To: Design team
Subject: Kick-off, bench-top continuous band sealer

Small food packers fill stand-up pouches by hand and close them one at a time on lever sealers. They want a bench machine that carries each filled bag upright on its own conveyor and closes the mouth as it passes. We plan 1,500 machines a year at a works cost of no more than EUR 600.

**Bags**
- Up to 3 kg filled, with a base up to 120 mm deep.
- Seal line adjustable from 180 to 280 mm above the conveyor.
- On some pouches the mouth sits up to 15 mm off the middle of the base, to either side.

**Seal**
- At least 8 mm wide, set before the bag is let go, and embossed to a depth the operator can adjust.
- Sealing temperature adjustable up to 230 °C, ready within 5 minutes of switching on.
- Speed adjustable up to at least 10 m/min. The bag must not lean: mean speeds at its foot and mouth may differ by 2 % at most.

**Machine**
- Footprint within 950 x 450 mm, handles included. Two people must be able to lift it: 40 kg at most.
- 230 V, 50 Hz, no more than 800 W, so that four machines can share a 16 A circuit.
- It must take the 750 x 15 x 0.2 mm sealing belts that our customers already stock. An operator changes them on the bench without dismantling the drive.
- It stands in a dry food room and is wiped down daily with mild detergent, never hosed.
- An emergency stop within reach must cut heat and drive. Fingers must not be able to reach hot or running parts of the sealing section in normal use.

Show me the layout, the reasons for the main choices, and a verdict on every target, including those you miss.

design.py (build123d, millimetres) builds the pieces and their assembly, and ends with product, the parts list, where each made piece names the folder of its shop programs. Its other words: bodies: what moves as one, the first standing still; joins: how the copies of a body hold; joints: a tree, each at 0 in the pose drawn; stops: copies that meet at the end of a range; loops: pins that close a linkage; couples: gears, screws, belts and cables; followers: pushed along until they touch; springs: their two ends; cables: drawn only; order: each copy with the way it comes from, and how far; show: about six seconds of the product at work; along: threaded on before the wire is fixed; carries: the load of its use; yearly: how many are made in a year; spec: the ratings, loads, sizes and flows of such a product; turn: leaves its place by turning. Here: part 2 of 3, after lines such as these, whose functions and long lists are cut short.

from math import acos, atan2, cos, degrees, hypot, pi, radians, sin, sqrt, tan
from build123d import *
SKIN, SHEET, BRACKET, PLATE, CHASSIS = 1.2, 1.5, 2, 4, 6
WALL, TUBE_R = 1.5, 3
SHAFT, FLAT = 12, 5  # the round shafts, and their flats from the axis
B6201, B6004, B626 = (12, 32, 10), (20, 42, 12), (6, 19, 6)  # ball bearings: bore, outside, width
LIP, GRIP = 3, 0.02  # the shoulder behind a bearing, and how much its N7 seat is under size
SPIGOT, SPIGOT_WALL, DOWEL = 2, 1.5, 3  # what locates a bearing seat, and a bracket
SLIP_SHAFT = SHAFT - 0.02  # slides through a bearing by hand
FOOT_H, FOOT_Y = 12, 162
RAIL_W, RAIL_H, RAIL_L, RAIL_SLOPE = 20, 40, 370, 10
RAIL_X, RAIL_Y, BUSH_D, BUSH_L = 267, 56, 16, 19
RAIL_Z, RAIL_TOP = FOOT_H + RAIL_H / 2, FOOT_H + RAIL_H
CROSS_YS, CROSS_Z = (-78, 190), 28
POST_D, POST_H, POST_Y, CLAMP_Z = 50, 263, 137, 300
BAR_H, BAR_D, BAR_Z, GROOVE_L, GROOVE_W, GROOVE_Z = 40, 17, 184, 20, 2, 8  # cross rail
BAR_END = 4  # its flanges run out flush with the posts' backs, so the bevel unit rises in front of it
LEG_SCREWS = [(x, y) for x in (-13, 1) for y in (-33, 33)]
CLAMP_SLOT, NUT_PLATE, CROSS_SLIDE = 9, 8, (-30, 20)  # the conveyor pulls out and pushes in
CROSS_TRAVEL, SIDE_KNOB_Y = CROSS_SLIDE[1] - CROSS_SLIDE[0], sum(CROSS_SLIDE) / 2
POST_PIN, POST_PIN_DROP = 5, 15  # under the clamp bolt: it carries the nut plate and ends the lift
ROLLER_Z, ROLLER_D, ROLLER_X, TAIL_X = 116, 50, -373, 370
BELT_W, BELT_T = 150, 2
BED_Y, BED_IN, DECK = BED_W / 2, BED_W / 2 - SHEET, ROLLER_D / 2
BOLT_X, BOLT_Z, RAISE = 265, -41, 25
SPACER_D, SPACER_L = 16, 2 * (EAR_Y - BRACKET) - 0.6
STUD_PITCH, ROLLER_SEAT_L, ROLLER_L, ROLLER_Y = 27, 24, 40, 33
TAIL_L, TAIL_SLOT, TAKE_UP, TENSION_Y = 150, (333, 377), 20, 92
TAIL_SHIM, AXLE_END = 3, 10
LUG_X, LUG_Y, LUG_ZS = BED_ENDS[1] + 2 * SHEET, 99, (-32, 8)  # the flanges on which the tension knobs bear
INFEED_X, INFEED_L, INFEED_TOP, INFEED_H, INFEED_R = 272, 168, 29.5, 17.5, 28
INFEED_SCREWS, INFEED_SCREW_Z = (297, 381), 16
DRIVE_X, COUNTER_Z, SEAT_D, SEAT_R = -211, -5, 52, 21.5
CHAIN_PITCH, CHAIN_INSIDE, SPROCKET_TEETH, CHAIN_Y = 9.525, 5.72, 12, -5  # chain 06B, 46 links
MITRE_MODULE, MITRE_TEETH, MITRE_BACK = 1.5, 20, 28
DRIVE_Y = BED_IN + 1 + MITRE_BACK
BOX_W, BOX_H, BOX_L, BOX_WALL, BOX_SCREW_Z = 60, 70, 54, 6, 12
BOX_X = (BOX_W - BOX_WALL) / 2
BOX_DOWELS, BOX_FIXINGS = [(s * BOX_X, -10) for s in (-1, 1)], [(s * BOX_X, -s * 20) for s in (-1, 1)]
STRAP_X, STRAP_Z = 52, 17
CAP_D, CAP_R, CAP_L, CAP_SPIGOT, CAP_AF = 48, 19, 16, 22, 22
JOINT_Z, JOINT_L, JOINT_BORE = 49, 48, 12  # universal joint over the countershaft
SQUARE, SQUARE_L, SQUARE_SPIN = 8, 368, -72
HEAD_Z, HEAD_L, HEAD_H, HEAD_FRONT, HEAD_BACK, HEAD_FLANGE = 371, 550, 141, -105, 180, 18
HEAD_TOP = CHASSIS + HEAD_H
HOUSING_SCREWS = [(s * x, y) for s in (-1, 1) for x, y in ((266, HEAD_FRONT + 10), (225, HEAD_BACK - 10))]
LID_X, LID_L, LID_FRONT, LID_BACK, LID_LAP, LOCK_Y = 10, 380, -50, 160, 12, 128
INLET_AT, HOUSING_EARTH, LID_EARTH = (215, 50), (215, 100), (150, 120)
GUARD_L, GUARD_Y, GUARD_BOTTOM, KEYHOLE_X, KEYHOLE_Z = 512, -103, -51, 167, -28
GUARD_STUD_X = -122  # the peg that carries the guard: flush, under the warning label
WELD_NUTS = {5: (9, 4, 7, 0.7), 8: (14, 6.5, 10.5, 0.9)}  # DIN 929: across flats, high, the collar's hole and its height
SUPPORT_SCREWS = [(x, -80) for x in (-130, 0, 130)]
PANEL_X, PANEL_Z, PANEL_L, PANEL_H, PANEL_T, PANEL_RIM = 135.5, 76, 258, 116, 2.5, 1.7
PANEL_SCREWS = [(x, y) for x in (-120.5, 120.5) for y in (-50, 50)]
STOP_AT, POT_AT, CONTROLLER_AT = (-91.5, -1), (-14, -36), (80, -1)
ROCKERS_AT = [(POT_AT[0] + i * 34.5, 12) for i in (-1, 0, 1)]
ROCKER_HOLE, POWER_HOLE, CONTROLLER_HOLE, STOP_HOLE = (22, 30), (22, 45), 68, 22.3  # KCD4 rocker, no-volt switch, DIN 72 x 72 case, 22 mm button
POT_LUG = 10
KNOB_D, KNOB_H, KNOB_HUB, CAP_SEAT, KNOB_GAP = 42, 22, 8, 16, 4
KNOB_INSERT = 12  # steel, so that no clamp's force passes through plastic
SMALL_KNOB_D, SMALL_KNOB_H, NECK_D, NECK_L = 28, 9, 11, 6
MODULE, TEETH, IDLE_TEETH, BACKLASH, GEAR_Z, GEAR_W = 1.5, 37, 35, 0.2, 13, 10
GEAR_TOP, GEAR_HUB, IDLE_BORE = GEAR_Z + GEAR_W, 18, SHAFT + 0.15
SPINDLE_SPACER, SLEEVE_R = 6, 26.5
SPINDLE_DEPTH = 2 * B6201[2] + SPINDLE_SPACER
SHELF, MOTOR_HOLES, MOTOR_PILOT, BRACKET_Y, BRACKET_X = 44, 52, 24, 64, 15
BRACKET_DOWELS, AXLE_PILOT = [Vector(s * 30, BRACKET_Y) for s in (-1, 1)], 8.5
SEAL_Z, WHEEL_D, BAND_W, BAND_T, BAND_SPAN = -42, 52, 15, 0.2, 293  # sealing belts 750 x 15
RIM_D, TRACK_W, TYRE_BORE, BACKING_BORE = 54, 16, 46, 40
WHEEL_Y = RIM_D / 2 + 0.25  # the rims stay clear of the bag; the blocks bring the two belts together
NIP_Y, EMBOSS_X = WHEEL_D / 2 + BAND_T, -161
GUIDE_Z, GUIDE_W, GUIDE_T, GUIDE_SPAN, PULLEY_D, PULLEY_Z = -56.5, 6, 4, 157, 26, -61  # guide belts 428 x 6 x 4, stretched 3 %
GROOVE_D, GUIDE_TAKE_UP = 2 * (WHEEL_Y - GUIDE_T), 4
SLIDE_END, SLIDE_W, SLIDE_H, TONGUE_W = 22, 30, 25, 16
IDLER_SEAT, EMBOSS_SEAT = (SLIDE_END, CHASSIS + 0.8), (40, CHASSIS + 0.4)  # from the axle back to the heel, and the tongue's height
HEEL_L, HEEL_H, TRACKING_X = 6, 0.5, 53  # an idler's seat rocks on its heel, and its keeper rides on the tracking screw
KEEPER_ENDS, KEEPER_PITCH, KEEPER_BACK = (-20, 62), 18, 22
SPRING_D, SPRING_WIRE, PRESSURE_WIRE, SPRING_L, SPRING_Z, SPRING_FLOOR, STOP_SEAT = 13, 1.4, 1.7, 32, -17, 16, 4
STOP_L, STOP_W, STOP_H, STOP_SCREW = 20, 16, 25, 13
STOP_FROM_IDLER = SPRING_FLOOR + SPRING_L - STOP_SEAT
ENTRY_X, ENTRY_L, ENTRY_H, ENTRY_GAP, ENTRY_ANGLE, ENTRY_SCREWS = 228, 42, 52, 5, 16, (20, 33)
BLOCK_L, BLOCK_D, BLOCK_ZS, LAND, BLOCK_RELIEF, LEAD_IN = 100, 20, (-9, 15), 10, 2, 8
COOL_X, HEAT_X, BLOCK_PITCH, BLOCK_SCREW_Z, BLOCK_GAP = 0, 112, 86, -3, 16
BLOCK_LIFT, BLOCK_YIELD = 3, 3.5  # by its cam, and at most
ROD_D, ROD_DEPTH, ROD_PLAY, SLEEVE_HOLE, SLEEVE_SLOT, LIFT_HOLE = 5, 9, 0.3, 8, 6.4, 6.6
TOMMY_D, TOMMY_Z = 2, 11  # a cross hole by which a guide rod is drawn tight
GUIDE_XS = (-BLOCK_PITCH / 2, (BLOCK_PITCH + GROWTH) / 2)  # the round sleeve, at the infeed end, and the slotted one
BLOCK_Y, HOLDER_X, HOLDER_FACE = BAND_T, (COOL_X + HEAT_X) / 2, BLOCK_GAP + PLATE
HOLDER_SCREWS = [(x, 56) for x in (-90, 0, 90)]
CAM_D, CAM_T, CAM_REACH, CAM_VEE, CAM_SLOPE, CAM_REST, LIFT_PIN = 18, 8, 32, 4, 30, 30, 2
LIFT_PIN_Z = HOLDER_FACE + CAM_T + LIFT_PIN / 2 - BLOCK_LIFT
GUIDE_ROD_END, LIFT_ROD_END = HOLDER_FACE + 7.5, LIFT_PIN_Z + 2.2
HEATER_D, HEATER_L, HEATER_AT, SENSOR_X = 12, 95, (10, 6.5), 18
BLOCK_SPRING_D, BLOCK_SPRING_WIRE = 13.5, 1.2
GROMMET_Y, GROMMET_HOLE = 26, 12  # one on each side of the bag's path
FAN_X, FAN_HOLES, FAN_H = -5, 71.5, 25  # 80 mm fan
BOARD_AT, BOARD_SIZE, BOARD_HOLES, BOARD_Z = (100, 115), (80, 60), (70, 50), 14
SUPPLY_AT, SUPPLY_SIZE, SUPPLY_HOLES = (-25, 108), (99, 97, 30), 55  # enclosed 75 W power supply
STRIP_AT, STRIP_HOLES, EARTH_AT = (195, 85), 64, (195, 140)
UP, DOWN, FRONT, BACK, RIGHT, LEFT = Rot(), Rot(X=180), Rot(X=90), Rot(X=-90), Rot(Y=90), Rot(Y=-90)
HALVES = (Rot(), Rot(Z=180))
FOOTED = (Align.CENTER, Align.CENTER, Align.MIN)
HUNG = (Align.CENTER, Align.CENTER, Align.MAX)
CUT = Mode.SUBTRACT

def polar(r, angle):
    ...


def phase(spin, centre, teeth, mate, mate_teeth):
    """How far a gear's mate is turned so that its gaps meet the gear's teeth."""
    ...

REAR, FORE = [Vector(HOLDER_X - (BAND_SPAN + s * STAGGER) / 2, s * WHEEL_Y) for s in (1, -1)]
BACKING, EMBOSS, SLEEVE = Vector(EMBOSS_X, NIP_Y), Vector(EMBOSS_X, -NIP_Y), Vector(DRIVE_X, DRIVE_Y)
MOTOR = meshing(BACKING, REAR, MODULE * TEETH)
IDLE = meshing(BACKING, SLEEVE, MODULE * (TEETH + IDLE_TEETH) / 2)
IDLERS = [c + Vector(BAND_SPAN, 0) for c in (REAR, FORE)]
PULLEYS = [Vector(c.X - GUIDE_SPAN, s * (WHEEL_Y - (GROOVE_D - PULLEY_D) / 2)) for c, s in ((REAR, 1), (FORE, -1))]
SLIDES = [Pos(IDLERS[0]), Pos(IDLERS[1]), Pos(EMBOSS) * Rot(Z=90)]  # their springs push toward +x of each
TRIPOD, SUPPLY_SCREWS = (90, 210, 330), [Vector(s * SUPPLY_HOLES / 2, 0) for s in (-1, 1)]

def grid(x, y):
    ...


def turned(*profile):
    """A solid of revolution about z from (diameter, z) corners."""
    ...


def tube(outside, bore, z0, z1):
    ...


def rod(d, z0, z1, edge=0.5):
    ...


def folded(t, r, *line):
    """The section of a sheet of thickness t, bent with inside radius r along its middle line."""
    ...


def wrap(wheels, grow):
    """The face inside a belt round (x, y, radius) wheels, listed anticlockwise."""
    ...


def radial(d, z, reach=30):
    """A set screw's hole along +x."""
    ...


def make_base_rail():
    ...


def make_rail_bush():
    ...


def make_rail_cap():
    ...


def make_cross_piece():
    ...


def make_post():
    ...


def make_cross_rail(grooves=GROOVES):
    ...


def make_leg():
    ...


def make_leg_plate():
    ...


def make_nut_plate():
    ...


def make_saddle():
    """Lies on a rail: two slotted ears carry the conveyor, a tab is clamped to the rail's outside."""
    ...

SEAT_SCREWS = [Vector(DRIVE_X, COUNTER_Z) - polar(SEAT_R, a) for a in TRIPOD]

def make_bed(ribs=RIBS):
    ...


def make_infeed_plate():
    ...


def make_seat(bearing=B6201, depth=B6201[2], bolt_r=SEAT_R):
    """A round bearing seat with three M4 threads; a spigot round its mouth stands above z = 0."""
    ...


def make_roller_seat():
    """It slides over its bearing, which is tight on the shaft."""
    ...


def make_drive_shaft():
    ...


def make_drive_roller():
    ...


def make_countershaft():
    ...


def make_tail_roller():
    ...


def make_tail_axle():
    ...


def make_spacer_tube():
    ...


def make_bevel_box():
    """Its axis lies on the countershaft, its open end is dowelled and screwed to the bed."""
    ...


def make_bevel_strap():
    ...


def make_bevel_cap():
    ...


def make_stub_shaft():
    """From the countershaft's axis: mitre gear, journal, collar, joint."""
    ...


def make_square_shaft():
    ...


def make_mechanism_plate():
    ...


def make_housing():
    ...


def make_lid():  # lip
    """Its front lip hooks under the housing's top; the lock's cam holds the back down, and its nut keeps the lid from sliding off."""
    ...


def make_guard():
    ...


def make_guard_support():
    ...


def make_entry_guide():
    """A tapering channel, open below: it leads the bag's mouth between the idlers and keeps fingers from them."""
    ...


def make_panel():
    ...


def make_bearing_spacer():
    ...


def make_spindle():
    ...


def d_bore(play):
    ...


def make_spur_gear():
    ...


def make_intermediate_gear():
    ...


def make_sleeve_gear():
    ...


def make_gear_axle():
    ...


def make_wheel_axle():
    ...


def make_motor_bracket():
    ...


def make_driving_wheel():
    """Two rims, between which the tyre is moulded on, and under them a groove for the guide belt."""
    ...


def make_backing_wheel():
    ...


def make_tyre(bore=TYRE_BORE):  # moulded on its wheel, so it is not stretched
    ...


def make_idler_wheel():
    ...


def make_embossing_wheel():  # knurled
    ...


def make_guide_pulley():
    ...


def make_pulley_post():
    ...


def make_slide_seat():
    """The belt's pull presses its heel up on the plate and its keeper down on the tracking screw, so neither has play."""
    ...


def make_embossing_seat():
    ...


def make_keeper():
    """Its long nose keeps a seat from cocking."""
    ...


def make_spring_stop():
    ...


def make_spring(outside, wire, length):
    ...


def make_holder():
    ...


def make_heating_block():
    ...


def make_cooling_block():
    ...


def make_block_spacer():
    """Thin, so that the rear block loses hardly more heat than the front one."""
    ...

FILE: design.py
def make_guide_sleeve():
    """Pressed into the front holder: a guide rod runs in it, and a spring lies round it."""
    bore, body, spigot, end = ROD_D + ROD_PLAY, BLOCK_SPRING_D - 2 * BLOCK_SPRING_WIRE - 0.6, SLEEVE_HOLE + 0.03, HOLDER_FACE - 0.2
    return turned((bore, BLOCK_YIELD), (body, BLOCK_YIELD), (body, BLOCK_GAP), (spigot, BLOCK_GAP), (spigot, end - 0.4), (spigot - 0.4, end), (bore, end))

def make_slotted_sleeve():
    """Pressed in with its slot along the block: it holds its rod in height only, so the block is free to grow."""
    with BuildPart() as sleeve:
        add(make_guide_sleeve())
        with BuildSketch():
            SlotOverall(SLEEVE_SLOT, ROD_D + ROD_PLAY)
        extrude(amount=HOLDER_FACE, mode=CUT)
    return sleeve.part


def make_guide_rod():
    """A stud that jams in the block on its thread's run-out; two nuts on its other end set the gap."""
    with BuildPart() as stud:
        add(rod(ROD_D, -ROD_DEPTH, GUIDE_ROD_END))
        with Locations(Pos(Z=TOMMY_Z) * FRONT):
            Hole(TOMMY_D / 2)
    return stud.part


def make_lift_rod():
    with BuildPart() as stud:
        add(rod(ROD_D, -ROD_DEPTH, LIFT_ROD_END))
        with Locations(Pos(Z=LIFT_PIN_Z) * FRONT):
            Hole(LIFT_PIN / 2)
    return stud.part


def cam_blank():
    with BuildPart() as blank:
        with BuildSketch():
            Circle(CAM_D / 2)
            with Locations((CAM_REACH / 2, 0)):
                SlotOverall(CAM_REACH, CAM_T)
        extrude(amount=CAM_T)
    return blank.part


def make_lift_cam():
    """The lift rod's pin lies free in its vee; a quarter turn raises the pin onto the flat top, where it stays."""
    half = CAM_VEE / tan(radians(CAM_SLOPE))
    with BuildPart() as cam:
        add(cam_blank())
        with BuildSketch(Plane.XZ):
            Polygon((0, CAM_T - CAM_VEE), (half, CAM_T), (-half, CAM_T), align=None)
        extrude(amount=CAM_D, both=True, mode=CUT)
        Hole((ROD_D + ROD_PLAY) / 2)
    return cam.part


def make_speed_board():
    with BuildPart() as board:
        Box(*BOARD_SIZE, 1.6, align=FOOTED)
        with Locations(*grid(*BOARD_HOLES)):
            Hole(3.2 / 2)
    return board.part


# Bought parts

NUTS = {4: (7, 3.2), 5: (8, 4.7), 6: (10, 4.8), 8: (13, 6.8)}  # across flats, high
PAN_HEADS = {3: (5.6, 2.4), 4: (8, 3.1), 4.2: (8, 3.4), 5: (9.5, 3.7)}


def make_pan_screw(d, length):
    across, high = PAN_HEADS[d]
    with BuildPart() as screw:
        Cylinder(across / 2, high, align=FOOTED)
        fillet(screw.edges().sort_by(Axis.Z)[-1], high / 2)
        Cylinder(d / 2, length, align=HUNG)
        with Locations(Pos(Z=high), Pos(Z=high) * Rot(Z=90)):
            Box(d, d / 5, high, mode=CUT)
    return screw.part


def make_cap_screw(d, length):
    with BuildPart() as screw:
        Cylinder({5: 8.5, 6: 10}[d] / 2, d, align=FOOTED)
        Cylinder(d / 2, length, align=HUNG)
        with BuildSketch(Plane.XY.offset(d)):
            RegularPolygon((d - 1) / 2, 6, major_radius=False)
        extrude(amount=-d / 2, mode=CUT)
    return screw.part


def make_nut(d, across=None, high=None):
    with BuildPart() as nut:
        with BuildSketch():
            RegularPolygon((across or NUTS[d][0]) / 2, 6, major_radius=False)
            Circle(d / 2, mode=CUT)
        extrude(amount=high or NUTS[d][1])
    return nut.part


def make_weld_nut(d):
    across, high, hole, collar = WELD_NUTS[d]
    with BuildPart() as nut:
        add([make_nut(d, across, high), tube(hole - 0.1, d, -collar, 0)])
    return nut.part


def make_clinch_nut(d):
    shank, across, high = {3: (4.2, 6.3, 1.5), 4: (5.4, 7.9, 2)}[d]
    return turned((d, -0.9), (shank, -0.9), (shank, 0), (across, 0), (across, high), (d, high))


def make_hex_bolt(d, length):
    with BuildPart() as bolt:
        add([make_nut(d, high=0.7 * d), tube(d, 0, -length, 0.7 * d)])
    return bolt.part


def make_dome_nut():
    with BuildPart() as nut:
        add([make_nut(6), tube(9.5, 6, 4.8, 7.25)])
        with Locations((0, 0, 7.25)):
            Sphere(9.5 / 2, 0, 90, align=FOOTED)
    return nut.part


def lobes(across):
    """A hand knob's outline, with one of its five lobes on +x."""
    with BuildSketch() as star:
        Circle(across / 2)
        with PolarLocations(0.65 * across, 5, 36):
            Circle(0.24 * across, mode=CUT)
        fillet(star.vertices().filter_by(lambda v: abs(v.Y) > 0.01), across / 14)
    return star.sketch


def make_star_knob():
    with BuildPart() as knob:
        with BuildSketch(Plane.XY.offset(KNOB_HUB)):
            add(lobes(KNOB_D))
        extrude(amount=KNOB_H - KNOB_HUB, taper=2)
        fillet(knob.edges().group_by(Axis.Z)[-1], 2)
        add(turned((0, 0.5), (19.5, 0.5), (20, KNOB_HUB), (0, KNOB_HUB)))
        add([tube(KNOB_INSERT, 0, 0, KNOB_INSERT), tube(CAP_SEAT, 0, KNOB_INSERT, KNOB_H)], mode=CUT)
    return knob.part


def make_knob_stud(length):
    return turned((0, -length), (7, -length), (8, 0.5 - length), (8, 0), (KNOB_INSERT, 0), (KNOB_INSERT, KNOB_INSERT), (0, KNOB_INSERT))


def make_knob_cap():
    d, plug = CAP_SEAT + 2.5, CAP_SEAT + 0.5  # soft, and squeezed into the knob
    with BuildPart() as cap:
        add(turned((0, 0), (plug - 3, 0), (plug - 3, -3), (plug - 1, -3), (plug, -2), (plug, 0), (d, 0), (d, 2), (d - 5, 2), (d - 7, 1.4), (0, 1.4)))
        fillet(cap.edges().group_by(Axis.Z)[-1].sort_by(SortBy.RADIUS)[-1], 1.2)
    return cap.part


def make_tension_knob():
    """A slim, rounded grip that stands off the flange on its screw's steel neck."""
    with BuildPart() as knob:
        with Locations((0, 0, NECK_L)):
            Cylinder(SMALL_KNOB_D / 2, SMALL_KNOB_H, align=FOOTED)
        fillet(knob.edges().sort_by(Axis.Z)[-1], 4)
        fillet(knob.edges().sort_by(Axis.Z)[0], 2)
        with BuildSketch():
            add(lobes(SMALL_KNOB_D + 2))
        extrude(amount=NECK_L + SMALL_KNOB_H, mode=Mode.INTERSECT)
        add(tube(8, 0, 0, NECK_L + 6), mode=CUT)
    return knob.part


def make_tension_screw():
    return turned((0, -65), (4, -65), (5, -64.5), (5, 0), (NECK_D - 1, 0), (NECK_D, 0.5), (NECK_D, NECK_L), (8, NECK_L), (8, NECK_L + 6), (0, NECK_L + 6))


def make_carriage_bolt():
    with BuildPart() as bolt:
        add(turned((0, -180), (8, -180), (8, 0), (20, 0), (20, 1), (12, 4), (0, 4.5)))
        Box(8, 8, 5, align=HUNG)
    return bolt.part


def make_rings(bore, outside, width):
    race = bore + 0.32 * (outside - bore)
    return tube(race, bore, 0, width), tube(outside, race + 0.6, 0, width)


def make_circlip():
    with BuildPart() as clip:
        add(tube(24, 19, -1.2, 0))
        Box(20, 4, 4, align=(Align.MIN, Align.CENTER, Align.CENTER), mode=CUT)
    return clip.part


def make_belt(wheels, thick, wide):
    with BuildPart() as belt:
        with BuildSketch():
            add(wrap(wheels, thick))
            add(wrap(wheels, 0), mode=CUT)
        extrude(amount=wide / 2, both=True)
    return belt.part

SPROCKET_R = CHAIN_PITCH / 2 / sin(pi / SPROCKET_TEETH)


def make_sprocket():
    with BuildPart() as sprocket:
        with BuildSketch(Plane.XY.offset(-CHAIN_Y)):
            Circle(SPROCKET_R + 2)
            with PolarLocations(SPROCKET_R + 1, SPROCKET_TEETH):
                SlotOverall(8.5, 6.5, mode=CUT)
        extrude(amount=2.65, both=True)
        add(tube(25, 0, -12, -CHAIN_Y))
        Hole(SHAFT / 2)
        add(radial(5, -6), mode=CUT)
    return sprocket.part


def make_chain():
    a, b = Vector(ROLLER_X, 0), Vector(DRIVE_X, COUNTER_Z)
    along = (b - a).normalized()
    with BuildPart() as chain:
        with Locations(*[(0, 0, s * (CHAIN_INSIDE + 1.3) / 2) for s in (-1, 1)]):
            add(make_belt([(c.X, c.Y, SPROCKET_R - 4.1) for c in (a, b)], 8.2, 1.3))
        with Locations(*[a + along * CHAIN_PITCH * i + Vector(-along.Y, along.X) * s * SPROCKET_R for i in range(2, 16) for s in (-1, 1)]):
            Cylinder(6.35 / 2, 6)
    return chain.part

def make_mitre_gear():
    """The apex of its cones is the origin, its back lies at z = MITRE_BACK."""
    m, r, toe = MITRE_MODULE, MITRE_MODULE * MITRE_TEETH / 2, 0.72
    cone = lambda rise, k=1: (k * (r + rise * m / sqrt(2)), k * (r - rise * m / sqrt(2)))
    flank = [(-1.4, 0.93), (0, 0.73), (1, 0.3)]  # height and half thickness in modules
    heel = [Vector(cone(h)[0], s * w * m, cone(h)[1]) for s in (1, -1) for h, w in flank[::s]]
    tooth = Solid.make_loft([Wire.make_polygon([p * k for p in heel]) for k in (1, toe)])
    (r0, z0), (r1, z1) = cone(-1.25, toe), cone(-1.25)
    with BuildPart() as gear:
        add(turned((SHAFT, z0), (2 * r0, z0), (2 * r1, z1), (24, z1 + r1 - 12), (24, MITRE_BACK), (SHAFT, MITRE_BACK)))
        with PolarLocations(0, MITRE_TEETH):
            add(tooth)
        add(radial(5, MITRE_BACK - 5), mode=CUT)
    return gear.part


def yoke():
    """Half a universal joint, without its bore."""
    with BuildPart() as half:
        with BuildSketch(Plane.XZ):
            Rectangle(22, 15, align=(Align.CENTER, Align.MIN))
            with Locations((0, JOINT_L / 2 - 8)):
                SlotCenterToCenter(16, 10, rotation=90)
        extrude(amount=11, both=True)
        Cylinder(11, JOINT_L, align=FOOTED, mode=Mode.INTERSECT)
        with Locations((0, 0, 16)):
            Box(22, 11.5, JOINT_L, align=FOOTED, mode=CUT)
    return half.part


def make_lower_yoke():
    with BuildPart() as half:
        add(Rot(Z=90) * yoke())
        with Locations(Pos(Z=JOINT_L / 2) * RIGHT):
            Sphere(11.4 / 2)
            Cylinder(2.5, 20)
        add([tube(10, 0, 0, JOINT_BORE), radial(5, 6)], mode=CUT)
    return half.part


def make_upper_yoke():
    with BuildPart() as half:
        add(yoke())
        Box(SQUARE, SQUARE, JOINT_BORE, align=FOOTED, mode=CUT)
        add(radial(5, 6), mode=CUT)
    return half.part


def make_gear_motor():
    with BuildPart() as motor:
        Box(68, 68, 52, align=FOOTED)
        with Locations(Pos(34, 14, 32) * RIGHT):
            add(rod(62, -1, 118, 3))
        with Locations(*grid(MOTOR_HOLES, MOTOR_HOLES - 8)):
            Cylinder(5 / 2, 12, align=FOOTED, mode=CUT)
        Cylinder(8, 1, align=FOOTED, mode=CUT)
        add(tube(MOTOR_PILOT - 0.03, 16, -3, 0))
    return motor.part


def make_motor_shaft():
    shoulder = GEAR_TOP + GEAR_Z - SHELF
    with BuildPart() as shaft:
        add(tube(16, 0, shoulder, 1))
        with BuildSketch(Plane.XY.offset(shoulder)):
            add(d_bore(0))
        extrude(amount=0.5 - GEAR_TOP)
        add(tube(5, 0, shoulder - GEAR_TOP, shoulder - GEAR_TOP + 15), mode=CUT)
    return shaft.part


def make_fan():
    with BuildPart() as fan:
        with BuildSketch():
            RectangleRounded(80, 80, 4)
            with Locations(*grid(FAN_HOLES, FAN_HOLES)):
                Circle(4.4 / 2, mode=CUT)
            Circle(38, mode=CUT)
            Circle(20)
            with PolarLocations(29, 7):
                Rectangle(22, 3, rotation=20)
        extrude(amount=FAN_H)
    return fan.part


def panel_case(w, h, depth, bezel, behind):
    """A snap-in case: bezel above z = 0, body below, and two barbs `behind` the panel's face."""
    with BuildPart() as case:
        Box(*bezel, align=FOOTED)
        chamfer(case.edges().group_by(Axis.Z)[-1], 1)
        Box(w - 0.2, h - 0.2, depth, align=HUNG)
        with BuildSketch(Plane.YZ):
            Polygon((h / 2 - 1, -behind), (h / 2 + 0.5, -behind), (h / 2 - 1, -behind - 8), align=None)
            mirror(about=Plane.YZ)
        extrude(amount=4, both=True)
    return case.part


def make_rocker_case():
    with BuildPart() as case:
        add(panel_case(*ROCKER_HOLE, 22, (30, 36, 4), PANEL_T))
        Box(19, 27.5, 14, mode=CUT)
        with Locations((0, 0, -22)), GridLocations(10, 18, 2, 2):
            Box(6.3, 0.8, 8, align=HUNG)
    return case.part


def make_rocker():
    with BuildPart() as rocker:
        with BuildSketch(Plane.YZ):
            Polygon((-12, -2), (12, -2), (12, 9), (0, 5.5), (-12, 5), align=None)
        extrude(amount=9.5, both=True)
    return rocker.part


def make_power_switch():
    """A magnet holds it closed, and lets go when the mains is cut."""
    with BuildPart() as case:
        add(panel_case(*POWER_HOLE, 32, (30, 51, 4), PANEL_T))
        with GridLocations(0, 20, 1, 2):
            Cylinder(18 / 2, 14, mode=CUT)
        with Locations((0, 0, -32)), GridLocations(10, 18, 2, 2):
            Box(6.3, 0.8, 8, align=HUNG)
    return case.part


def make_power_button():
    return turned((0, -2), (18, -2), (18, 7), (16, 8), (0, 8))


def make_rocker_cover(high=ROCKER_HOLE[1]):
    with BuildPart() as cover:
        Box(22, high, 7, align=FOOTED)
        fillet(cover.edges().group_by(Axis.Z)[-1], 1)
        Box(20.4, high - 1.6, 6.2, align=FOOTED, mode=CUT)
        with Locations((0, 0, 7)), GridLocations(6, 16, 3, 2):
            Box(1, 6, 1)
    return cover.part


KEYS = [(-4 + 9.5 * i, y) for i in (-1, 0, 1) for y in (0, -24)]


def make_controller():
    with BuildPart() as case:
        add(panel_case(CONTROLLER_HOLE, CONTROLLER_HOLE, 85, (72, 72, 10), PANEL_T))
        with BuildSketch(Plane.XY.offset(10)):
            with Locations((0, 20)):
                Rectangle(66, 26)
            with Locations((-4, -12)), GridLocations(9.5, 0, 3, 1):
                Rectangle(8, 14)
            with Locations((-26, -24), (26, -24)):
                Circle(1.5)
            with Locations((26, -2)):
                Rectangle(8, 6)
        extrude(amount=-2, mode=CUT)
    return case.part


def make_controller_key():
    with BuildPart() as key:
        Box(8, 6, 2, align=FOOTED)
    return key.part


def make_stop_body():
    return turned((0, -45), (21, -45), (21, -12), (22, -12), (22, 0), (29, 0), (29, 9), (16, 9), (16, 2), (0, 2))


def make_stop_button():
    with BuildPart() as button:
        add(turned((0, 6), (16, 6), (16, 14), (40, 14), (40, 21), (24, 25), (0, 26)))
        fillet(button.edges().filter_by(GeomType.CIRCLE).sort_by(SortBy.RADIUS)[-2:], 2)
    return button.part


def make_potentiometer():
    with BuildPart() as body:
        add(turned((0, -14), (24, -14), (24, -PANEL_T), (8, -PANEL_T), (8, 2.8), (6, 2.8), (6, -4), (0, -4)))
        with Locations((-POT_LUG, 0, -PANEL_T)):
            Cylinder(2.8 / 2, 2, align=FOOTED)
    return body.part


def make_speed_knob():
    with BuildPart() as knob:
        add(turned((0, 3), (24, 3), (24, 6), (20, 7), (19, 17), (0, 17)))
        with Locations((0, 0, 8)), PolarLocations(10.5, 12):
            Cylinder(1.5, 10, align=FOOTED, mode=CUT)
        add([tube(6, 0, 3, 14), tube(14, 0, 16, 17)], mode=CUT)
    return knob.part


def make_lock_key():
    with BuildPart() as key:
        add(tube(11, 0, -12, 2))
        Box(7, 7, 13.8, align=HUNG)
        add(tube(5, 0, -14, -5), mode=CUT)
        with BuildSketch(Plane.XZ):
            with Locations((0, 8)):
                Circle(8.5)
                Circle(1.8, mode=CUT)
        extrude(amount=1, both=True)
    return key.part


def make_lock_cam():
    with BuildPart() as cam:
        with BuildSketch(Plane.YZ):
            add(folded(2, 1, (-9, -13), (16, -13), (16, -2 * SKIN - 1.3), (28, -2 * SKIN - 1.3)))
        extrude(amount=8, both=True)
        Box(7, 7, 30, mode=CUT)
    return cam.part


def make_terminal_strip():
    with BuildPart() as strip:
        Box(STRIP_HOLES + 10, 22, 8, align=FOOTED)
        with GridLocations(12, 0, 5, 1):
            Box(2, 22, 16, align=FOOTED)
        with Locations((0, 0, 8)), GridLocations(12, 10, 4, 2):
            Cylinder(3.5, 3, align=FOOTED)
        with GridLocations(STRIP_HOLES, 0, 2, 1):
            Hole(4.5 / 2)
    return strip.part


def make_power_supply():
    """Its five terminals stand on a step at the +x end."""
    with BuildPart() as case:
        Box(*SUPPLY_SIZE, align=FOOTED)
        with Locations((SUPPLY_SIZE[0] / 2, 0, 15)):
            Box(28, 52, 15, align=FOOTED, mode=CUT)
        with Locations((SUPPLY_SIZE[0] / 2 - 7, 0, 15)), GridLocations(0, 9.5, 1, 5):
            Cylinder(3.5, 3, align=FOOTED)
        with Locations(*SUPPLY_SCREWS):
            Cylinder(4 / 2, 6, align=FOOTED, mode=CUT)
    return case.part


def make_cut_out():
    """Its leads are potted in, and leave from the side."""
    with BuildPart() as body:
        add(turned((0, -6), (4, -6), (4, 0), (16, 0), (16, 10), (0, 10)))
        with Locations((0, -8, 6)):
            Box(8, 4, 5)
    return body.part


def make_grommet():
    hole, bore = GROMMET_HOLE, 6
    return turned((bore, -2), (hole + 2, -2), (hole + 2, 0), (hole, 0), (hole, CHASSIS), (hole + 4, CHASSIS), (hole + 4, CHASSIS + 2), (bore, CHASSIS + 2))


def make_lug():
    with BuildPart() as lug:
        with BuildSketch():
            Circle(4)
            Rectangle(13, 4, align=(Align.MIN, Align.CENTER))
            Circle(4.3 / 2, mode=CUT)
        extrude(amount=0.8)
        with Locations(Pos(10, 0, 2.2) * RIGHT):
            Cylinder(2, 6)
    return lug.part


# Where things stand
HEAD, CONVEYOR = Pos(Z=HEAD_Z), Pos(Z=ROLLER_Z)
SEAL = HEAD * Pos(Z=SEAL_Z)
COLUMNS = [Pos(Y=POST_Y) * half * Pos(X=RAIL_X) for half in HALVES]
SADDLES = [half * Pos(X=RAIL_X) for half in HALVES]
BUSHES = [Pos(0, SIDE_KNOB_Y, RAIL_Z) * saddle * RIGHT for saddle in SADDLES]
RAILS = [Pos(s * RAIL_X, RAIL_Y, RAIL_Z) for s in (1, -1)]
FEET = [rail * Pos(0, s * FOOT_Y, -RAIL_H / 2) * DOWN for rail in RAILS for s in (-1, 1)]
COUNTER = CONVEYOR * Pos(DRIVE_X, 0, COUNTER_Z) * FRONT
COUNTER_SPUN = COUNTER * Rot(Z=-54 + 180 / MITRE_TEETH)
ROLLER = CONVEYOR * Pos(X=ROLLER_X) * FRONT * Rot(Z=180)
TAIL = CONVEYOR * Pos(X=TAIL_X) * FRONT
BOTH_ENDS = (UP, DOWN)
ROLLERS = [ROLLER * end * Pos(Z=ROLLER_Y) for end in BOTH_ENDS]
STUDS = [ROLLER * end * Pos(s * STUD_PITCH / 2, 0, BED_Y) for end in BOTH_ENDS for s in (-1, 1)]
INFEED_FIXINGS = [CONVEYOR * Pos(x, 0, INFEED_SCREW_Z) * way for way in (FRONT, BACK) for x in INFEED_SCREWS]
BOX = CONVEYOR * Pos(DRIVE_X, BED_Y, COUNTER_Z)
APEX = CONVEYOR * Pos(DRIVE_X, DRIVE_Y, COUNTER_Z)
UPRIGHT = APEX * Rot(Z=SQUARE_SPIN)
MITRES = [COUNTER_SPUN * Pos(Z=-DRIVE_Y), UPRIGHT]
STRAP_SCREWS = [BOX * Pos(s * STRAP_X, 0, STRAP_Z) for s in (-1, 1)]
BOLTS = [CONVEYOR * Pos(s * BOLT_X, 0, BOLT_Z) for s in (1, -1)]
TENSIONERS = [CONVEYOR * Pos(LUG_X, s * TENSION_Y) * RIGHT * Rot(Z=180) for s in (-1, 1)]
POST_KNOBS = [column * Pos(RAIL_W / 2, 0, CLAMP_Z) * RIGHT for column in COLUMNS]
SIDE_KNOBS = [bush * Pos(Z=RAIL_W / 2 + BRACKET) for bush in BUSHES]
FRONT_KNOBS = [bolt * Pos(Y=-BED_Y) * FRONT * Rot(Z=spin) for bolt, spin in zip(BOLTS, (42, 54))]
PRESSURE_KNOB = HEAD * Pos(EMBOSS_X, GUARD_Y - KNOB_GAP, SPRING_Z) * FRONT * Rot(Z=20)
KNOBS = POST_KNOBS + SIDE_KNOBS + FRONT_KNOBS + [PRESSURE_KNOB]

IDLE_SPIN = phase(SQUARE_SPIN, SLEEVE, TEETH, IDLE, IDLE_TEETH)
BACKING_SPIN = phase(IDLE_SPIN, IDLE, IDLE_TEETH, BACKING, TEETH)
MOTOR_SPIN = phase(BACKING_SPIN, BACKING, TEETH, MOTOR, TEETH)
REAR_SPIN = phase(MOTOR_SPIN, MOTOR, TEETH, REAR, TEETH)
FORE_SPIN = phase(REAR_SPIN, REAR, TEETH, FORE, TEETH)
SEATS = [HEAD * Pos(c) for c in (REAR, FORE, BACKING)]
SPINDLES = [seat * Rot(Z=spin) for seat, spin in zip(SEATS, (REAR_SPIN, FORE_SPIN, BACKING_SPIN))]
MOTOR_GEAR = HEAD * Pos(MOTOR.X, MOTOR.Y, GEAR_TOP + GEAR_Z) * Rot(Z=MOTOR_SPIN) * DOWN
GEARS = SPINDLES + [MOTOR_GEAR]
GEAR_MOTOR = HEAD * Pos(MOTOR.X, MOTOR.Y, SHELF)
CARRIAGES = [HEAD * slide for slide in SLIDES]
KEEPERS = [c * Pos(Z=IDLER_SEAT[1]) for c in CARRIAGES[:2]] + [CARRIAGES[2] * Pos(-KEEPER_BACK, 0, EMBOSS_SEAT[1])]
SEAT_SPRINGS = [c * Pos(-SPRING_FLOOR, 0, SPRING_Z) * LEFT for c in CARRIAGES]
TRACKERS = [c * Pos(X=TRACKING_X) * DOWN for c in CARRIAGES[:2]]
UNDER_NUTS = [HEAD * Pos(IDLE) * DOWN] + [HEAD * Pos(c.X, c.Y, CHASSIS) for c in PULLEYS]
AXLE_ENDS = [c * Pos(Z=SEAL_Z - B6201[2] / 2) for c in CARRIAGES]
SIDES = [HEAD * Pos(X=HOLDER_X) * half for half in HALVES]  # rear, front
HEATING = [SEAL * Pos(X=HEAT_X) * half * Pos(Y=BLOCK_Y) for half in HALVES]
COOLING = [SEAL * Pos(X=COOL_X) * half * Pos(Y=BLOCK_Y) for half in HALVES]
REAR_BACKS, FRONT_BACKS = [[b * Pos(0, BLOCK_D, BLOCK_SCREW_Z) * BACK for b in pair] for pair in zip(HEATING, COOLING)]
REAR_STUDS, FRONT_STUDS = [[b * Pos(X=s * BLOCK_PITCH / 2) for b in backs for s in (-1, 1)] for backs in (REAR_BACKS, FRONT_BACKS)]
GUIDES = [b * Pos(X=x) for b in FRONT_BACKS for x in GUIDE_XS]
LIFTERS = [b * Rot(Z=CAM_REST) for b in FRONT_BACKS]
GROMMETS = [side * Pos(Y=GROMMET_Y) for side in SIDES]
HEATERS = [SEAL * Pos(HEAT_X - HEATER_L / 2, s * (BLOCK_Y + HEATER_AT[0]), HEATER_AT[1]) * RIGHT for s in (1, -1)]
# The controller reads the front block, which runs the hotter; the cut-out guards the rear one, where its leads lie still
(REAR_EARTH, CUT_OUT), (SENSOR, FRONT_EARTH) = [[backs[0] * Pos(X=s * SENSOR_X) for s in (-1, 1)] for backs in (REAR_BACKS, FRONT_BACKS)]
GUARD_STUD = HEAD * Pos(GUARD_STUD_X, GUARD_Y, KEYHOLE_Z) * BACK
PANEL = HEAD * Pos(PANEL_X, HEAD_FRONT, PANEL_Z) * FRONT
FACE = PANEL * Pos(Z=PANEL_T)
STOP, POT, CONTROLLER = [FACE * Pos(at) for at in (STOP_AT, POT_AT, CONTROLLER_AT)]
ROCKERS = [FACE * Pos(at) for at in ROCKERS_AT]  # the first place holds the power switch
START, OFF = [ROCKERS[0] * Pos(Y=s * 10) for s in (1, -1)]
LOCK = HEAD * Pos(LID_X, LOCK_Y, HEAD_TOP + SKIN)
INLET = HEAD * Pos(INLET_AT[0], HEAD_BACK, INLET_AT[1]) * BACK
FAN, STRIP = HEAD * Pos(FAN_X, 0, CHASSIS), HEAD * Pos(*STRIP_AT, CHASSIS)
EARTHS = [HEAD * Pos(*EARTH_AT, CHASSIS), REAR_EARTH * Rot(Z=-90), FRONT_EARTH * Rot(Z=-90),  # plate, heating blocks, housing, lid
          HEAD * Pos(HOUSING_EARTH[0], HEAD_BACK - SKIN, HOUSING_EARTH[1]) * FRONT, HEAD * Pos(LID_X + LID_EARTH[0], LID_EARTH[1], HEAD_TOP) * DOWN * Rot(Z=180)]
BOARD, SUPPLY = HEAD * Pos(*BOARD_AT, BOARD_Z), HEAD * Pos(*SUPPLY_AT, CHASSIS)
BOARD_TERMINALS = {"J1": [(-33, 14), (-33, 9)], "J2": [(-33, -4), (-33, -9)], "J3": [(17, -23), (22, -23), (27, -23)]}  # 24 V, motor, potentiometer
RINGS_6201 = ([seat * Pos(Z=z) for seat in SEATS for z in (-SPINDLE_DEPTH, -B6201[2])] + AXLE_ENDS
              + [ROLLER * end * Pos(Z=BED_IN - ROLLER_SEAT_L) for end in BOTH_ENDS]
              + [COUNTER * Pos(Z=BED_IN - LIP - B6201[2]), COUNTER * Pos(Z=-BED_IN)]
              + [TAIL * end * Pos(Z=TAIL_L / 2 - B6201[2]) for end in BOTH_ENDS])
RINGS_626 = [HEAD * Pos(c.X, c.Y, PULLEY_Z) for c in PULLEYS]
RING_6004 = HEAD * Pos(SLEEVE.X, SLEEVE.Y, -B6004[2])


def set_screw(z, length, on=FLAT):
    """A set screw along +x whose tip bears on a flat."""
    return Pos(on + length, 0, z) * RIGHT


def copies(piece, places):
    return [place * piece for place in places]


if __name__ == "__main__":
    inner, outer = make_rings(*B6201)
    rocker, star_knob, m4x12, m5x10 = make_rocker(), make_star_knob(), make_pan_screw(4, 12), make_cap_screw(5, 10)
    conveyor_path = [(ROLLER_X, 0, ROLLER_D / 2), (-BOLT_X, BOLT_Z, SPACER_D / 2), (BOLT_X, BOLT_Z, SPACER_D / 2), (TAIL_X, 0, ROLLER_D / 2)]
    lands = [(s * ((HEAT_X - COOL_X + BLOCK_L) / 2 - LEAD_IN), BLOCK_Y + WHEEL_D, WHEEL_D) for s in (-1, 1)]
    sealing_path = [(REAR.X - HOLDER_X, WHEEL_Y, WHEEL_D / 2), *lands, (IDLERS[0].X - HOLDER_X, WHEEL_Y, WHEEL_D / 2)]
    thin_nut = make_nut(5, high=2.5)
    guide_belt = make_belt([(-GUIDE_SPAN, PULLEYS[0].Y - WHEEL_Y, PULLEY_D / 2), (0, 0, GROOVE_D / 2)], GUIDE_T, GUIDE_W)

    assembly = Compound(children=[
        *copies(make_base_rail(), RAILS),  # Base rail
        *copies(make_rail_cap(), [rail * half * Pos(Y=-RAIL_L / 2) * Rot(X=90 - RAIL_SLOPE) for rail in RAILS for half in HALVES]),  # Rail cap
        *copies(make_rail_bush(), BUSHES),  # Rail bush
        *copies(make_cross_piece(), [Pos(0, y, CROSS_Z) for y in CROSS_YS]),  # Cross piece
        *copies(make_post(), [c * Pos(Z=RAIL_TOP) for c in COLUMNS]),  # Post
        Pos(0, POST_Y + POST_D / 2 - BAR_END, BAR_Z) * make_cross_rail(),  # Cross rail-1
        *copies(turned((4.4, 0), (19, 0), (15, FOOT_H), (9, FOOT_H), (9, 5), (4.4, 5)), FEET),  # Foot
        *copies(make_pan_screw(4.2, 13), [f * Pos(Z=5) for f in FEET]),  # Foot screw
        *copies(make_saddle(), [s * Pos(Z=RAIL_TOP) for s in SADDLES]),  # Saddle
        *copies(make_leg(), [c * Pos(Z=HEAD_Z - PLATE) for c in COLUMNS]),  # Leg
        *copies(make_leg_plate(), [c * Pos(Z=HEAD_Z - PLATE) for c in COLUMNS]),  # Leg plate

        *copies(m5x10, [c * Pos(x, y, HEAD_Z - PLATE) * DOWN for c in COLUMNS for x, y in LEG_SCREWS]),  # Leg screw
        *copies(make_nut_plate(), [k * Pos(Z=-WALL - BRACKET - NUT_PLATE) for k in POST_KNOBS]),  # Nut plate
        *copies(rod(POST_PIN, -RAIL_W, 0), [k * Pos(X=POST_PIN_DROP) for k in POST_KNOBS]),  # Post pin
        *copies(star_knob, POST_KNOBS + SIDE_KNOBS),  # Star knob
        *copies(make_knob_stud(16), POST_KNOBS + SIDE_KNOBS),  # Knob stud
        *copies(star_knob, FRONT_KNOBS),  # Front knob
        *copies(tube(KNOB_INSERT, 8, 0, KNOB_INSERT), FRONT_KNOBS),  # Knob nut
        PRESSURE_KNOB * star_knob,  # Pressure knob-1
        PRESSURE_KNOB * make_knob_stud(40),  # Pressure bolt-1
        *copies(make_knob_cap(), [k * Pos(Z=KNOB_H) for k in KNOBS]),  # Knob cap

        CONVEYOR * make_bed(),  # Bed-1
        CONVEYOR * Pos(INFEED_X, 0, INFEED_TOP) * make_infeed_plate(),  # Infeed plate-1
        *copies(make_clinch_nut(3), [p * Pos(Z=BED_IN) * DOWN for p in INFEED_FIXINGS]),  # Infeed nut
        *copies(make_pan_screw(3, 5), [p * Pos(Z=BED_Y + SKIN) for p in INFEED_FIXINGS]),  # Infeed screw
        CONVEYOR * FRONT * make_belt(conveyor_path, BELT_T, BELT_W),  # Conveyor belt-1
        *copies(make_spacer_tube(), [b * FRONT for b in BOLTS]),  # Spacer tube
        *copies(make_carriage_bolt(), [b * Pos(Y=BED_Y) * BACK for b in BOLTS]),  # Carriage bolt
        *copies(make_roller_seat(), [ROLLER * end * Pos(Z=BED_IN) * Rot(Z=90) for end in BOTH_ENDS]),  # Roller seat
        *copies(rod(6, -16, 0), [s * Pos(Z=8.1) for s in STUDS]),  # Seat stud
        *copies(make_dome_nut(), [s * Pos(Z=1.6) for s in STUDS]),  # Dome nut
        ROLLER * make_drive_shaft(),  # Drive shaft-1
        *copies(make_drive_roller(), ROLLERS),  # Drive roller
        *copies(make_sprocket(), [ROLLER, COUNTER_SPUN]),  # Sprocket
        CONVEYOR * Pos(Y=CHAIN_Y) * FRONT * make_chain(),  # Chain-1
        COUNTER_SPUN * make_countershaft(),  # Countershaft-1
        *copies(make_seat(), [COUNTER * Pos(Z=z) * DOWN for z in (BED_IN - LIP - B6201[2], -BED_IN)]),  # Shaft seat
        *copies(m4x12, [CONVEYOR * Pos(p.X, 0, p.Y) * way * Pos(Z=BED_Y) for way in (FRONT, BACK) for p in SEAT_SCREWS]),  # Bed screw
        COUNTER * Pos(Z=-BED_IN - 1) * tube(18, SHAFT, 0, 1),  # Gear shim-1
        *copies(make_mitre_gear(), MITRES),  # Mitre gear
        TAIL * make_tail_roller(),  # Tail roller-1
        TAIL * make_tail_axle(),  # Tail axle-1
        *copies(tube(18, SHAFT, 0, TAIL_SHIM), [TAIL * end * Pos(Z=TAIL_L / 2) for end in BOTH_ENDS]),  # Tail shim
        *copies(tube(18, SLIP_SHAFT - 0.04, 0, 2), [TAIL * end * Pos(Z=BED_Y) for end in BOTH_ENDS]),  # Axle washer
        *copies(make_tension_knob(), TENSIONERS),  # Tension knob
        *copies(make_tension_screw(), TENSIONERS),  # Tension screw
        BOX * make_bevel_box(),  # Bevel box-1
        BOX * make_bevel_strap(),  # Bevel strap-1
        *copies(make_pan_screw(4, 8), [s * Pos(Y=BRACKET) * BACK for s in STRAP_SCREWS]),  # Strap screw
        *copies(make_nut(4), [s * Pos(Y=-SHEET) * FRONT for s in STRAP_SCREWS]),  # Strap nut
        *copies(make_pan_screw(3, 8), [BOX * Pos(s * BOX_X, BOX_L + BRACKET, BOX_SCREW_Z) * BACK for s in (-1, 1)] + [BOX * Pos(x, -SHEET, z) * FRONT for x, z in BOX_FIXINGS]),  # Box screw
        *copies(rod(DOWEL, 0, 10, 0.3), [BOX * Pos(x, -2, z) * BACK for x, z in BOX_DOWELS] + [HEAD * Pos(MOTOR + p) for p in BRACKET_DOWELS]),  # Dowel
        APEX * Pos(Z=BOX_H / 2) * make_bevel_cap(),  # Bevel cap-1
        *copies(make_pan_screw(3, 8), [APEX * Pos(Z=BOX_H / 2 + 3) * Pos(polar(CAP_R, a)) for a in TRIPOD]),  # Cap screw
        APEX * Pos(Z=MITRE_BACK) * tube(16.04, SHAFT, 0, CAP_L),  # Bush-1
        UPRIGHT * make_stub_shaft(),  # Stub shaft-1
        UPRIGHT * Pos(Z=JOINT_Z) * make_lower_yoke(),  # Lower yoke-1
        UPRIGHT * Pos(Z=JOINT_Z + JOINT_L) * DOWN * make_upper_yoke(),  # Upper yoke-1
        UPRIGHT * Pos(Z=JOINT_Z + JOINT_L - JOINT_BORE) * make_square_shaft(),  # Square shaft-1
        *copies(rod(5, -6, 0), [p * set_screw(-6, 6) for p in (ROLLER, COUNTER_SPUN)] + [p * set_screw(MITRE_BACK - 5, 6) for p in MITRES]
                + [UPRIGHT * set_screw(JOINT_Z + z, 6, 4) for z in (6, JOINT_L - 6)] + [SPINDLES[2] * set_screw(GUIDE_Z, 6)]),  # Set screw
        *copies(rod(5, -16, 0), [r * set_screw(0, 16) for r in ROLLERS] + [s * set_screw(GUIDE_Z, 16) for s in SPINDLES[:2]]),  # Long set screw

        HEAD * make_mechanism_plate(),  # Mechanism plate-1
        HEAD * make_housing(),  # Housing-1
        *copies(make_clinch_nut(4), [HEAD * Pos(x, y, CHASSIS + SKIN) for x, y in HOUSING_SCREWS] + [PANEL * Pos(x, y, -SKIN) * DOWN for x, y in PANEL_SCREWS]),  # Clinch nut
        *copies(make_pan_screw(4, 10), [HEAD * Pos(p) * DOWN for p in HOUSING_SCREWS]),  # Housing screw
        HEAD * Pos(LID_X, 0, HEAD_TOP) * make_lid(),  # Lid-1
        LOCK * turned((11, -11), (16, -11), (16, 0), (19, 0), (18, 2), (11, 2)),  # Lock barrel-1
        LOCK * make_lock_key(),  # Lock key-1
        LOCK * make_lock_cam(),  # Lock cam-1
        LOCK * Pos(Z=-14) * DOWN * make_pan_screw(5, 8),  # Lock screw-1
        LOCK * Pos(Z=-SKIN) * DOWN * make_nut(16, 19, 3),  # Lock nut-1
        HEAD * Pos(Y=GUARD_Y) * make_guard(),  # Guard-1
        HEAD * make_guard_support(),  # Guard support-1
        *copies(m5x10, [HEAD * Pos(x, y, -PLATE) * DOWN for x, y in SUPPORT_SCREWS]),  # Support screw
        HEAD * Pos(KEYHOLE_X, GUARD_Y, KEYHOLE_Z) * FRONT * make_pan_screw(5, 10),  # Guard screw-1
        HEAD * Pos(KEYHOLE_X, GUARD_Y + SKIN + PLATE, KEYHOLE_Z) * BACK * make_weld_nut(5),  # Guard weld nut-1
        HEAD * Pos(EMBOSS_X, GUARD_Y + SKIN + PLATE, SPRING_Z) * BACK * make_weld_nut(8),  # Pressure weld nut-1
        GUARD_STUD * tube(5, 0, 0, 8),  # Guard stud-1
        HEAD * Pos(X=ENTRY_X) * make_entry_guide(),  # Entry guide-1
        *copies(make_pan_screw(4, 8), [HEAD * Pos(ENTRY_X + x, 0, -SHEET) * DOWN for x in ENTRY_SCREWS]),  # Entry screw

        *copies(make_seat(depth=SPINDLE_DEPTH), SEATS),  # Spindle seat
        *copies(make_bearing_spacer(), [s * Pos(Z=B6201[2] - SPINDLE_DEPTH) for s in SEATS]),  # Bearing spacer
        HEAD * Pos(SLEEVE) * make_seat(B6004, B6004[2], SLEEVE_R),  # Sleeve seat-1
        *copies(m4x12, [HEAD * Pos(Z=CHASSIS) * Pos(c + polar(r, a)) for c, r in ((REAR, SEAT_R), (FORE, SEAT_R), (BACKING, SEAT_R), (SLEEVE, SLEEVE_R)) for a in TRIPOD]),  # Seat screw
        *copies(inner, RINGS_6201),  # Inner ring
        *copies(outer, RINGS_6201),  # Outer ring
        RING_6004 * make_rings(*B6004)[0],  # Sleeve inner ring-1
        RING_6004 * make_rings(*B6004)[1],  # Sleeve outer ring-1
        RING_6004 * make_circlip(),  # Circlip-1
        *copies(make_spindle(), SPINDLES),  # Spindle
        *copies(make_spur_gear(), GEARS),  # Spur gear
        *copies(tube(15, 5.3, 0, 1.2), [g * Pos(Z=GEAR_TOP) for g in GEARS]),  # Gear washer
        *copies(tube(10, 5.3, 0, 0.6), [g * Pos(Z=GEAR_TOP + 1.2) for g in GEARS]),  # Gear lock washer
        *copies(make_pan_screw(5, 10), [g * Pos(Z=GEAR_TOP + 1.8) for g in GEARS]),  # Gear screw
        HEAD * Pos(SLEEVE) * Rot(Z=SQUARE_SPIN) * make_sleeve_gear(),  # Sleeve gear-1
        HEAD * Pos(IDLE.X, IDLE.Y, GEAR_Z + GEAR_W / 2) * Rot(Z=IDLE_SPIN) * make_intermediate_gear(),  # Intermediate gear-1
        HEAD * Pos(IDLE.X, IDLE.Y, CHASSIS) * make_gear_axle(),  # Gear axle-1
        HEAD * Pos(IDLE.X, IDLE.Y, GEAR_TOP + 1.9) * make_cap_screw(6, 35),  # Gear axle screw-1
        *copies(tube(18, 6.4, 0, 1.6), [e * DOWN for e in AXLE_ENDS] + [HEAD * Pos(IDLE.X, IDLE.Y, GEAR_TOP + 0.3)] + STUDS + UNDER_NUTS),  # Wide washer
        *copies(make_nut(6, high=5.2), [u * Pos(Z=1.6) for u in UNDER_NUTS]),  # Axle nut
        HEAD * Pos(MOTOR) * make_motor_bracket(),  # Motor bracket-1
        *copies(m5x10, [HEAD * Pos(MOTOR.X + s * BRACKET_X, MOTOR.Y + BRACKET_Y, CHASSIS + PLATE) for s in (-1, 1)]),  # Bracket screw
        GEAR_MOTOR * make_gear_motor(),  # Gear motor-1
        GEAR_MOTOR * Rot(Z=MOTOR_SPIN) * make_motor_shaft(),  # Motor shaft-1
        *copies(make_pan_screw(5, 12), [GEAR_MOTOR * Pos(p.X, p.Y, -PLATE) * DOWN for p in grid(MOTOR_HOLES, MOTOR_HOLES - 8)]),  # Motor screw

        *copies(make_driving_wheel(), [s * Pos(Z=SEAL_Z) for s in SPINDLES[:2]]),  # Driving wheel
        SPINDLES[2] * Pos(Z=SEAL_Z) * make_backing_wheel(),  # Backing wheel-1
        *copies(make_tyre(), [s * Pos(Z=SEAL_Z) for s in SPINDLES[:2]]),  # Tyre
        SPINDLES[2] * Pos(Z=SEAL_Z) * make_tyre(BACKING_BORE),  # Backing tyre-1
        *copies(make_slide_seat(), CARRIAGES[:2]),  # Slide seat
        CARRIAGES[2] * make_embossing_seat(),  # Embossing seat-1
        *copies(make_keeper(), KEEPERS),  # Keeper
        *copies(m4x12, [k * Pos(s * KEEPER_PITCH / 2, 0, PLATE) for k in KEEPERS for s in (-1, 1)]),  # Keeper screw
        *copies(make_hex_bolt(5, 12), [t * Pos(Z=12 - IDLER_SEAT[1]) for t in TRACKERS]),  # Tracking screw
        *copies(thin_nut, TRACKERS + LIFTERS),  # Thin nut
        *copies(make_wheel_axle(), [c * Pos(Z=-SLIDE_H) * DOWN for c in CARRIAGES]),  # Wheel axle
        *copies(make_cap_screw(6, 35), [e * DOWN * Pos(Z=1.6) for e in AXLE_ENDS]),  # Axle screw
        *copies(make_idler_wheel(), [c * Pos(Z=SEAL_Z) for c in CARRIAGES[:2]]),  # Idler wheel
        CARRIAGES[2] * Pos(Z=SEAL_Z) * make_embossing_wheel(),  # Embossing wheel-1
        *copies(make_spring(SPRING_D, SPRING_WIRE, SPRING_L), SEAT_SPRINGS[:2]),  # Seat spring

        SEAT_SPRINGS[2] * make_spring(SPRING_D, PRESSURE_WIRE, SPRING_L),  # Pressure spring-1
        *copies(make_spring_stop(), [c * Pos(X=-STOP_FROM_IDLER) for c in CARRIAGES[:2]]),  # Spring stop
        *copies(make_cap_screw(5, 12), [c * Pos(-STOP_FROM_IDLER - STOP_SCREW, 0, CHASSIS) for c in CARRIAGES[:2]]),  # Stop screw
        SEAT_SPRINGS[2] * Pos(Z=SPRING_L) * make_nut(8, high=9.2),  # Spring nut-1
        *copies(make_belt(sealing_path, BAND_T, BAND_W), [side * Pos(Z=SEAL_Z) for side in SIDES]),  # Sealing belt
        *copies(guide_belt, [HEAD * Pos(c.X, c.Y, GUIDE_Z) * way for c, way in ((REAR, UP), (FORE, DOWN))]),  # Guide belt
        *copies(make_guide_pulley(), RINGS_626),  # Guide pulley
        *copies(make_rings(*B626)[0], RINGS_626),  # Pulley inner ring
        *copies(make_rings(*B626)[1], RINGS_626),  # Pulley outer ring
        *copies(make_pulley_post(), [HEAD * Pos(c) * DOWN for c in PULLEYS]),  # Pulley post
        *copies(make_cap_screw(6, 80), [r * DOWN for r in RINGS_626]),  # Pulley screw
        *copies(make_holder(), SIDES),  # Holder
        *copies(m5x10, [s * Pos(x, y, -PLATE) * DOWN for s in SIDES for x, y in HOLDER_SCREWS]),  # Holder screw

        *copies(make_heating_block(), HEATING),  # Heating block
        *copies(make_cooling_block(), COOLING),  # Cooling block
        *copies(make_block_spacer(), REAR_STUDS),  # Block spacer
        *copies(tube(15, 5.3, 0, 2), [s * Pos(Z=HOLDER_FACE) for s in REAR_STUDS]),  # Block washer
        *copies(tube(10, 5.3, 0, 0.6), [s * Pos(Z=HOLDER_FACE + 2) for s in REAR_STUDS]),  # Block lock washer
        *copies(make_cap_screw(5, 30), [s * Pos(Z=HOLDER_FACE + 2.6) for s in REAR_STUDS]),  # Block screw
        *copies(make_guide_sleeve(), GUIDES[::2]),  # Guide sleeve
        *copies(make_slotted_sleeve(), GUIDES[1::2]),  # Slotted sleeve
        *copies(make_guide_rod(), FRONT_STUDS),  # Guide rod
        *copies(make_spring(BLOCK_SPRING_D, BLOCK_SPRING_WIRE, BLOCK_GAP), GUIDES),  # Block spring
        *copies(tube(10, 5.3, 0, 1), [s * Pos(Z=HOLDER_FACE) for s in FRONT_STUDS]),  # Gap washer
        *copies(thin_nut, [s * Pos(Z=HOLDER_FACE + z) for z in (1, 3.5) for s in FRONT_STUDS]),  # Gap nut
        *copies(make_lift_rod(), LIFTERS),  # Lift rod
        *copies(make_lift_cam(), [p * Pos(Z=HOLDER_FACE) for p in LIFTERS]),  # Lift cam
        *copies(rod(LIFT_PIN, -CAM_D / 2, CAM_D / 2, 0.2), [p * Pos(Z=LIFT_PIN_Z) * FRONT for p in LIFTERS]),  # Lift pin
        *copies(rod(HEATER_D - 0.04, 0, HEATER_L), HEATERS),  # Heater
        *copies(rod(4, -5, 0), [b * Pos(0, HEATER_AT[0] + HEATER_D / 2 + 4.98, HEATER_AT[1]) * BACK for b in HEATING]),  # Heater screw
        CUT_OUT * make_cut_out(),  # Thermal cut-out-1
        SENSOR * turned((0, -6), (4, -6), (4, 0), (8, 0), (8, 4), (4, 4), (4, 10), (0, 10)),  # Thermocouple-1

        PANEL * make_panel(),  # Panel-1
        *copies(make_pan_screw(4, 8), [FACE * Pos(p) for p in PANEL_SCREWS]),  # Panel screw
        STOP * tube(52, STOP_HOLE, 0, 1),  # Stop legend-1
        STOP * Pos(Z=1) * make_stop_body(),  # Stop switch-1
        STOP * Pos(Z=1) * make_stop_button(),  # Stop button-1
        STOP * Pos(Z=-PANEL_T) * DOWN * make_nut(22, 26, 5),  # Stop nut-1
        ROCKERS[0] * make_power_switch(),  # Power switch-1
        ROCKERS[0] * Pos(Z=4) * make_rocker_cover(POWER_HOLE[1]),  # Power cover-1
        START * make_power_button(),  # Start button-1
        OFF * make_power_button(),  # Off button-1
        *copies(make_rocker_case(), ROCKERS[1:]),  # Rocker switch
        *copies(make_rocker_cover(), [r * Pos(Z=4) for r in ROCKERS[1:]]),  # Rocker cover
        ROCKERS[1] * rocker,  # Heat rocker-1
        ROCKERS[2] * rocker,  # Fan rocker-1
        CONTROLLER * make_controller(),  # Controller-1
        *copies(make_controller_key(), [CONTROLLER * Pos(x, y, 10) for x, y in KEYS]),  # Controller key
        POT * make_potentiometer(),  # Potentiometer-1
        POT * tube(6, 0, -4, 14),  # Potentiometer shaft-1
        POT * make_nut(8, 11, 2),  # Potentiometer nut-1
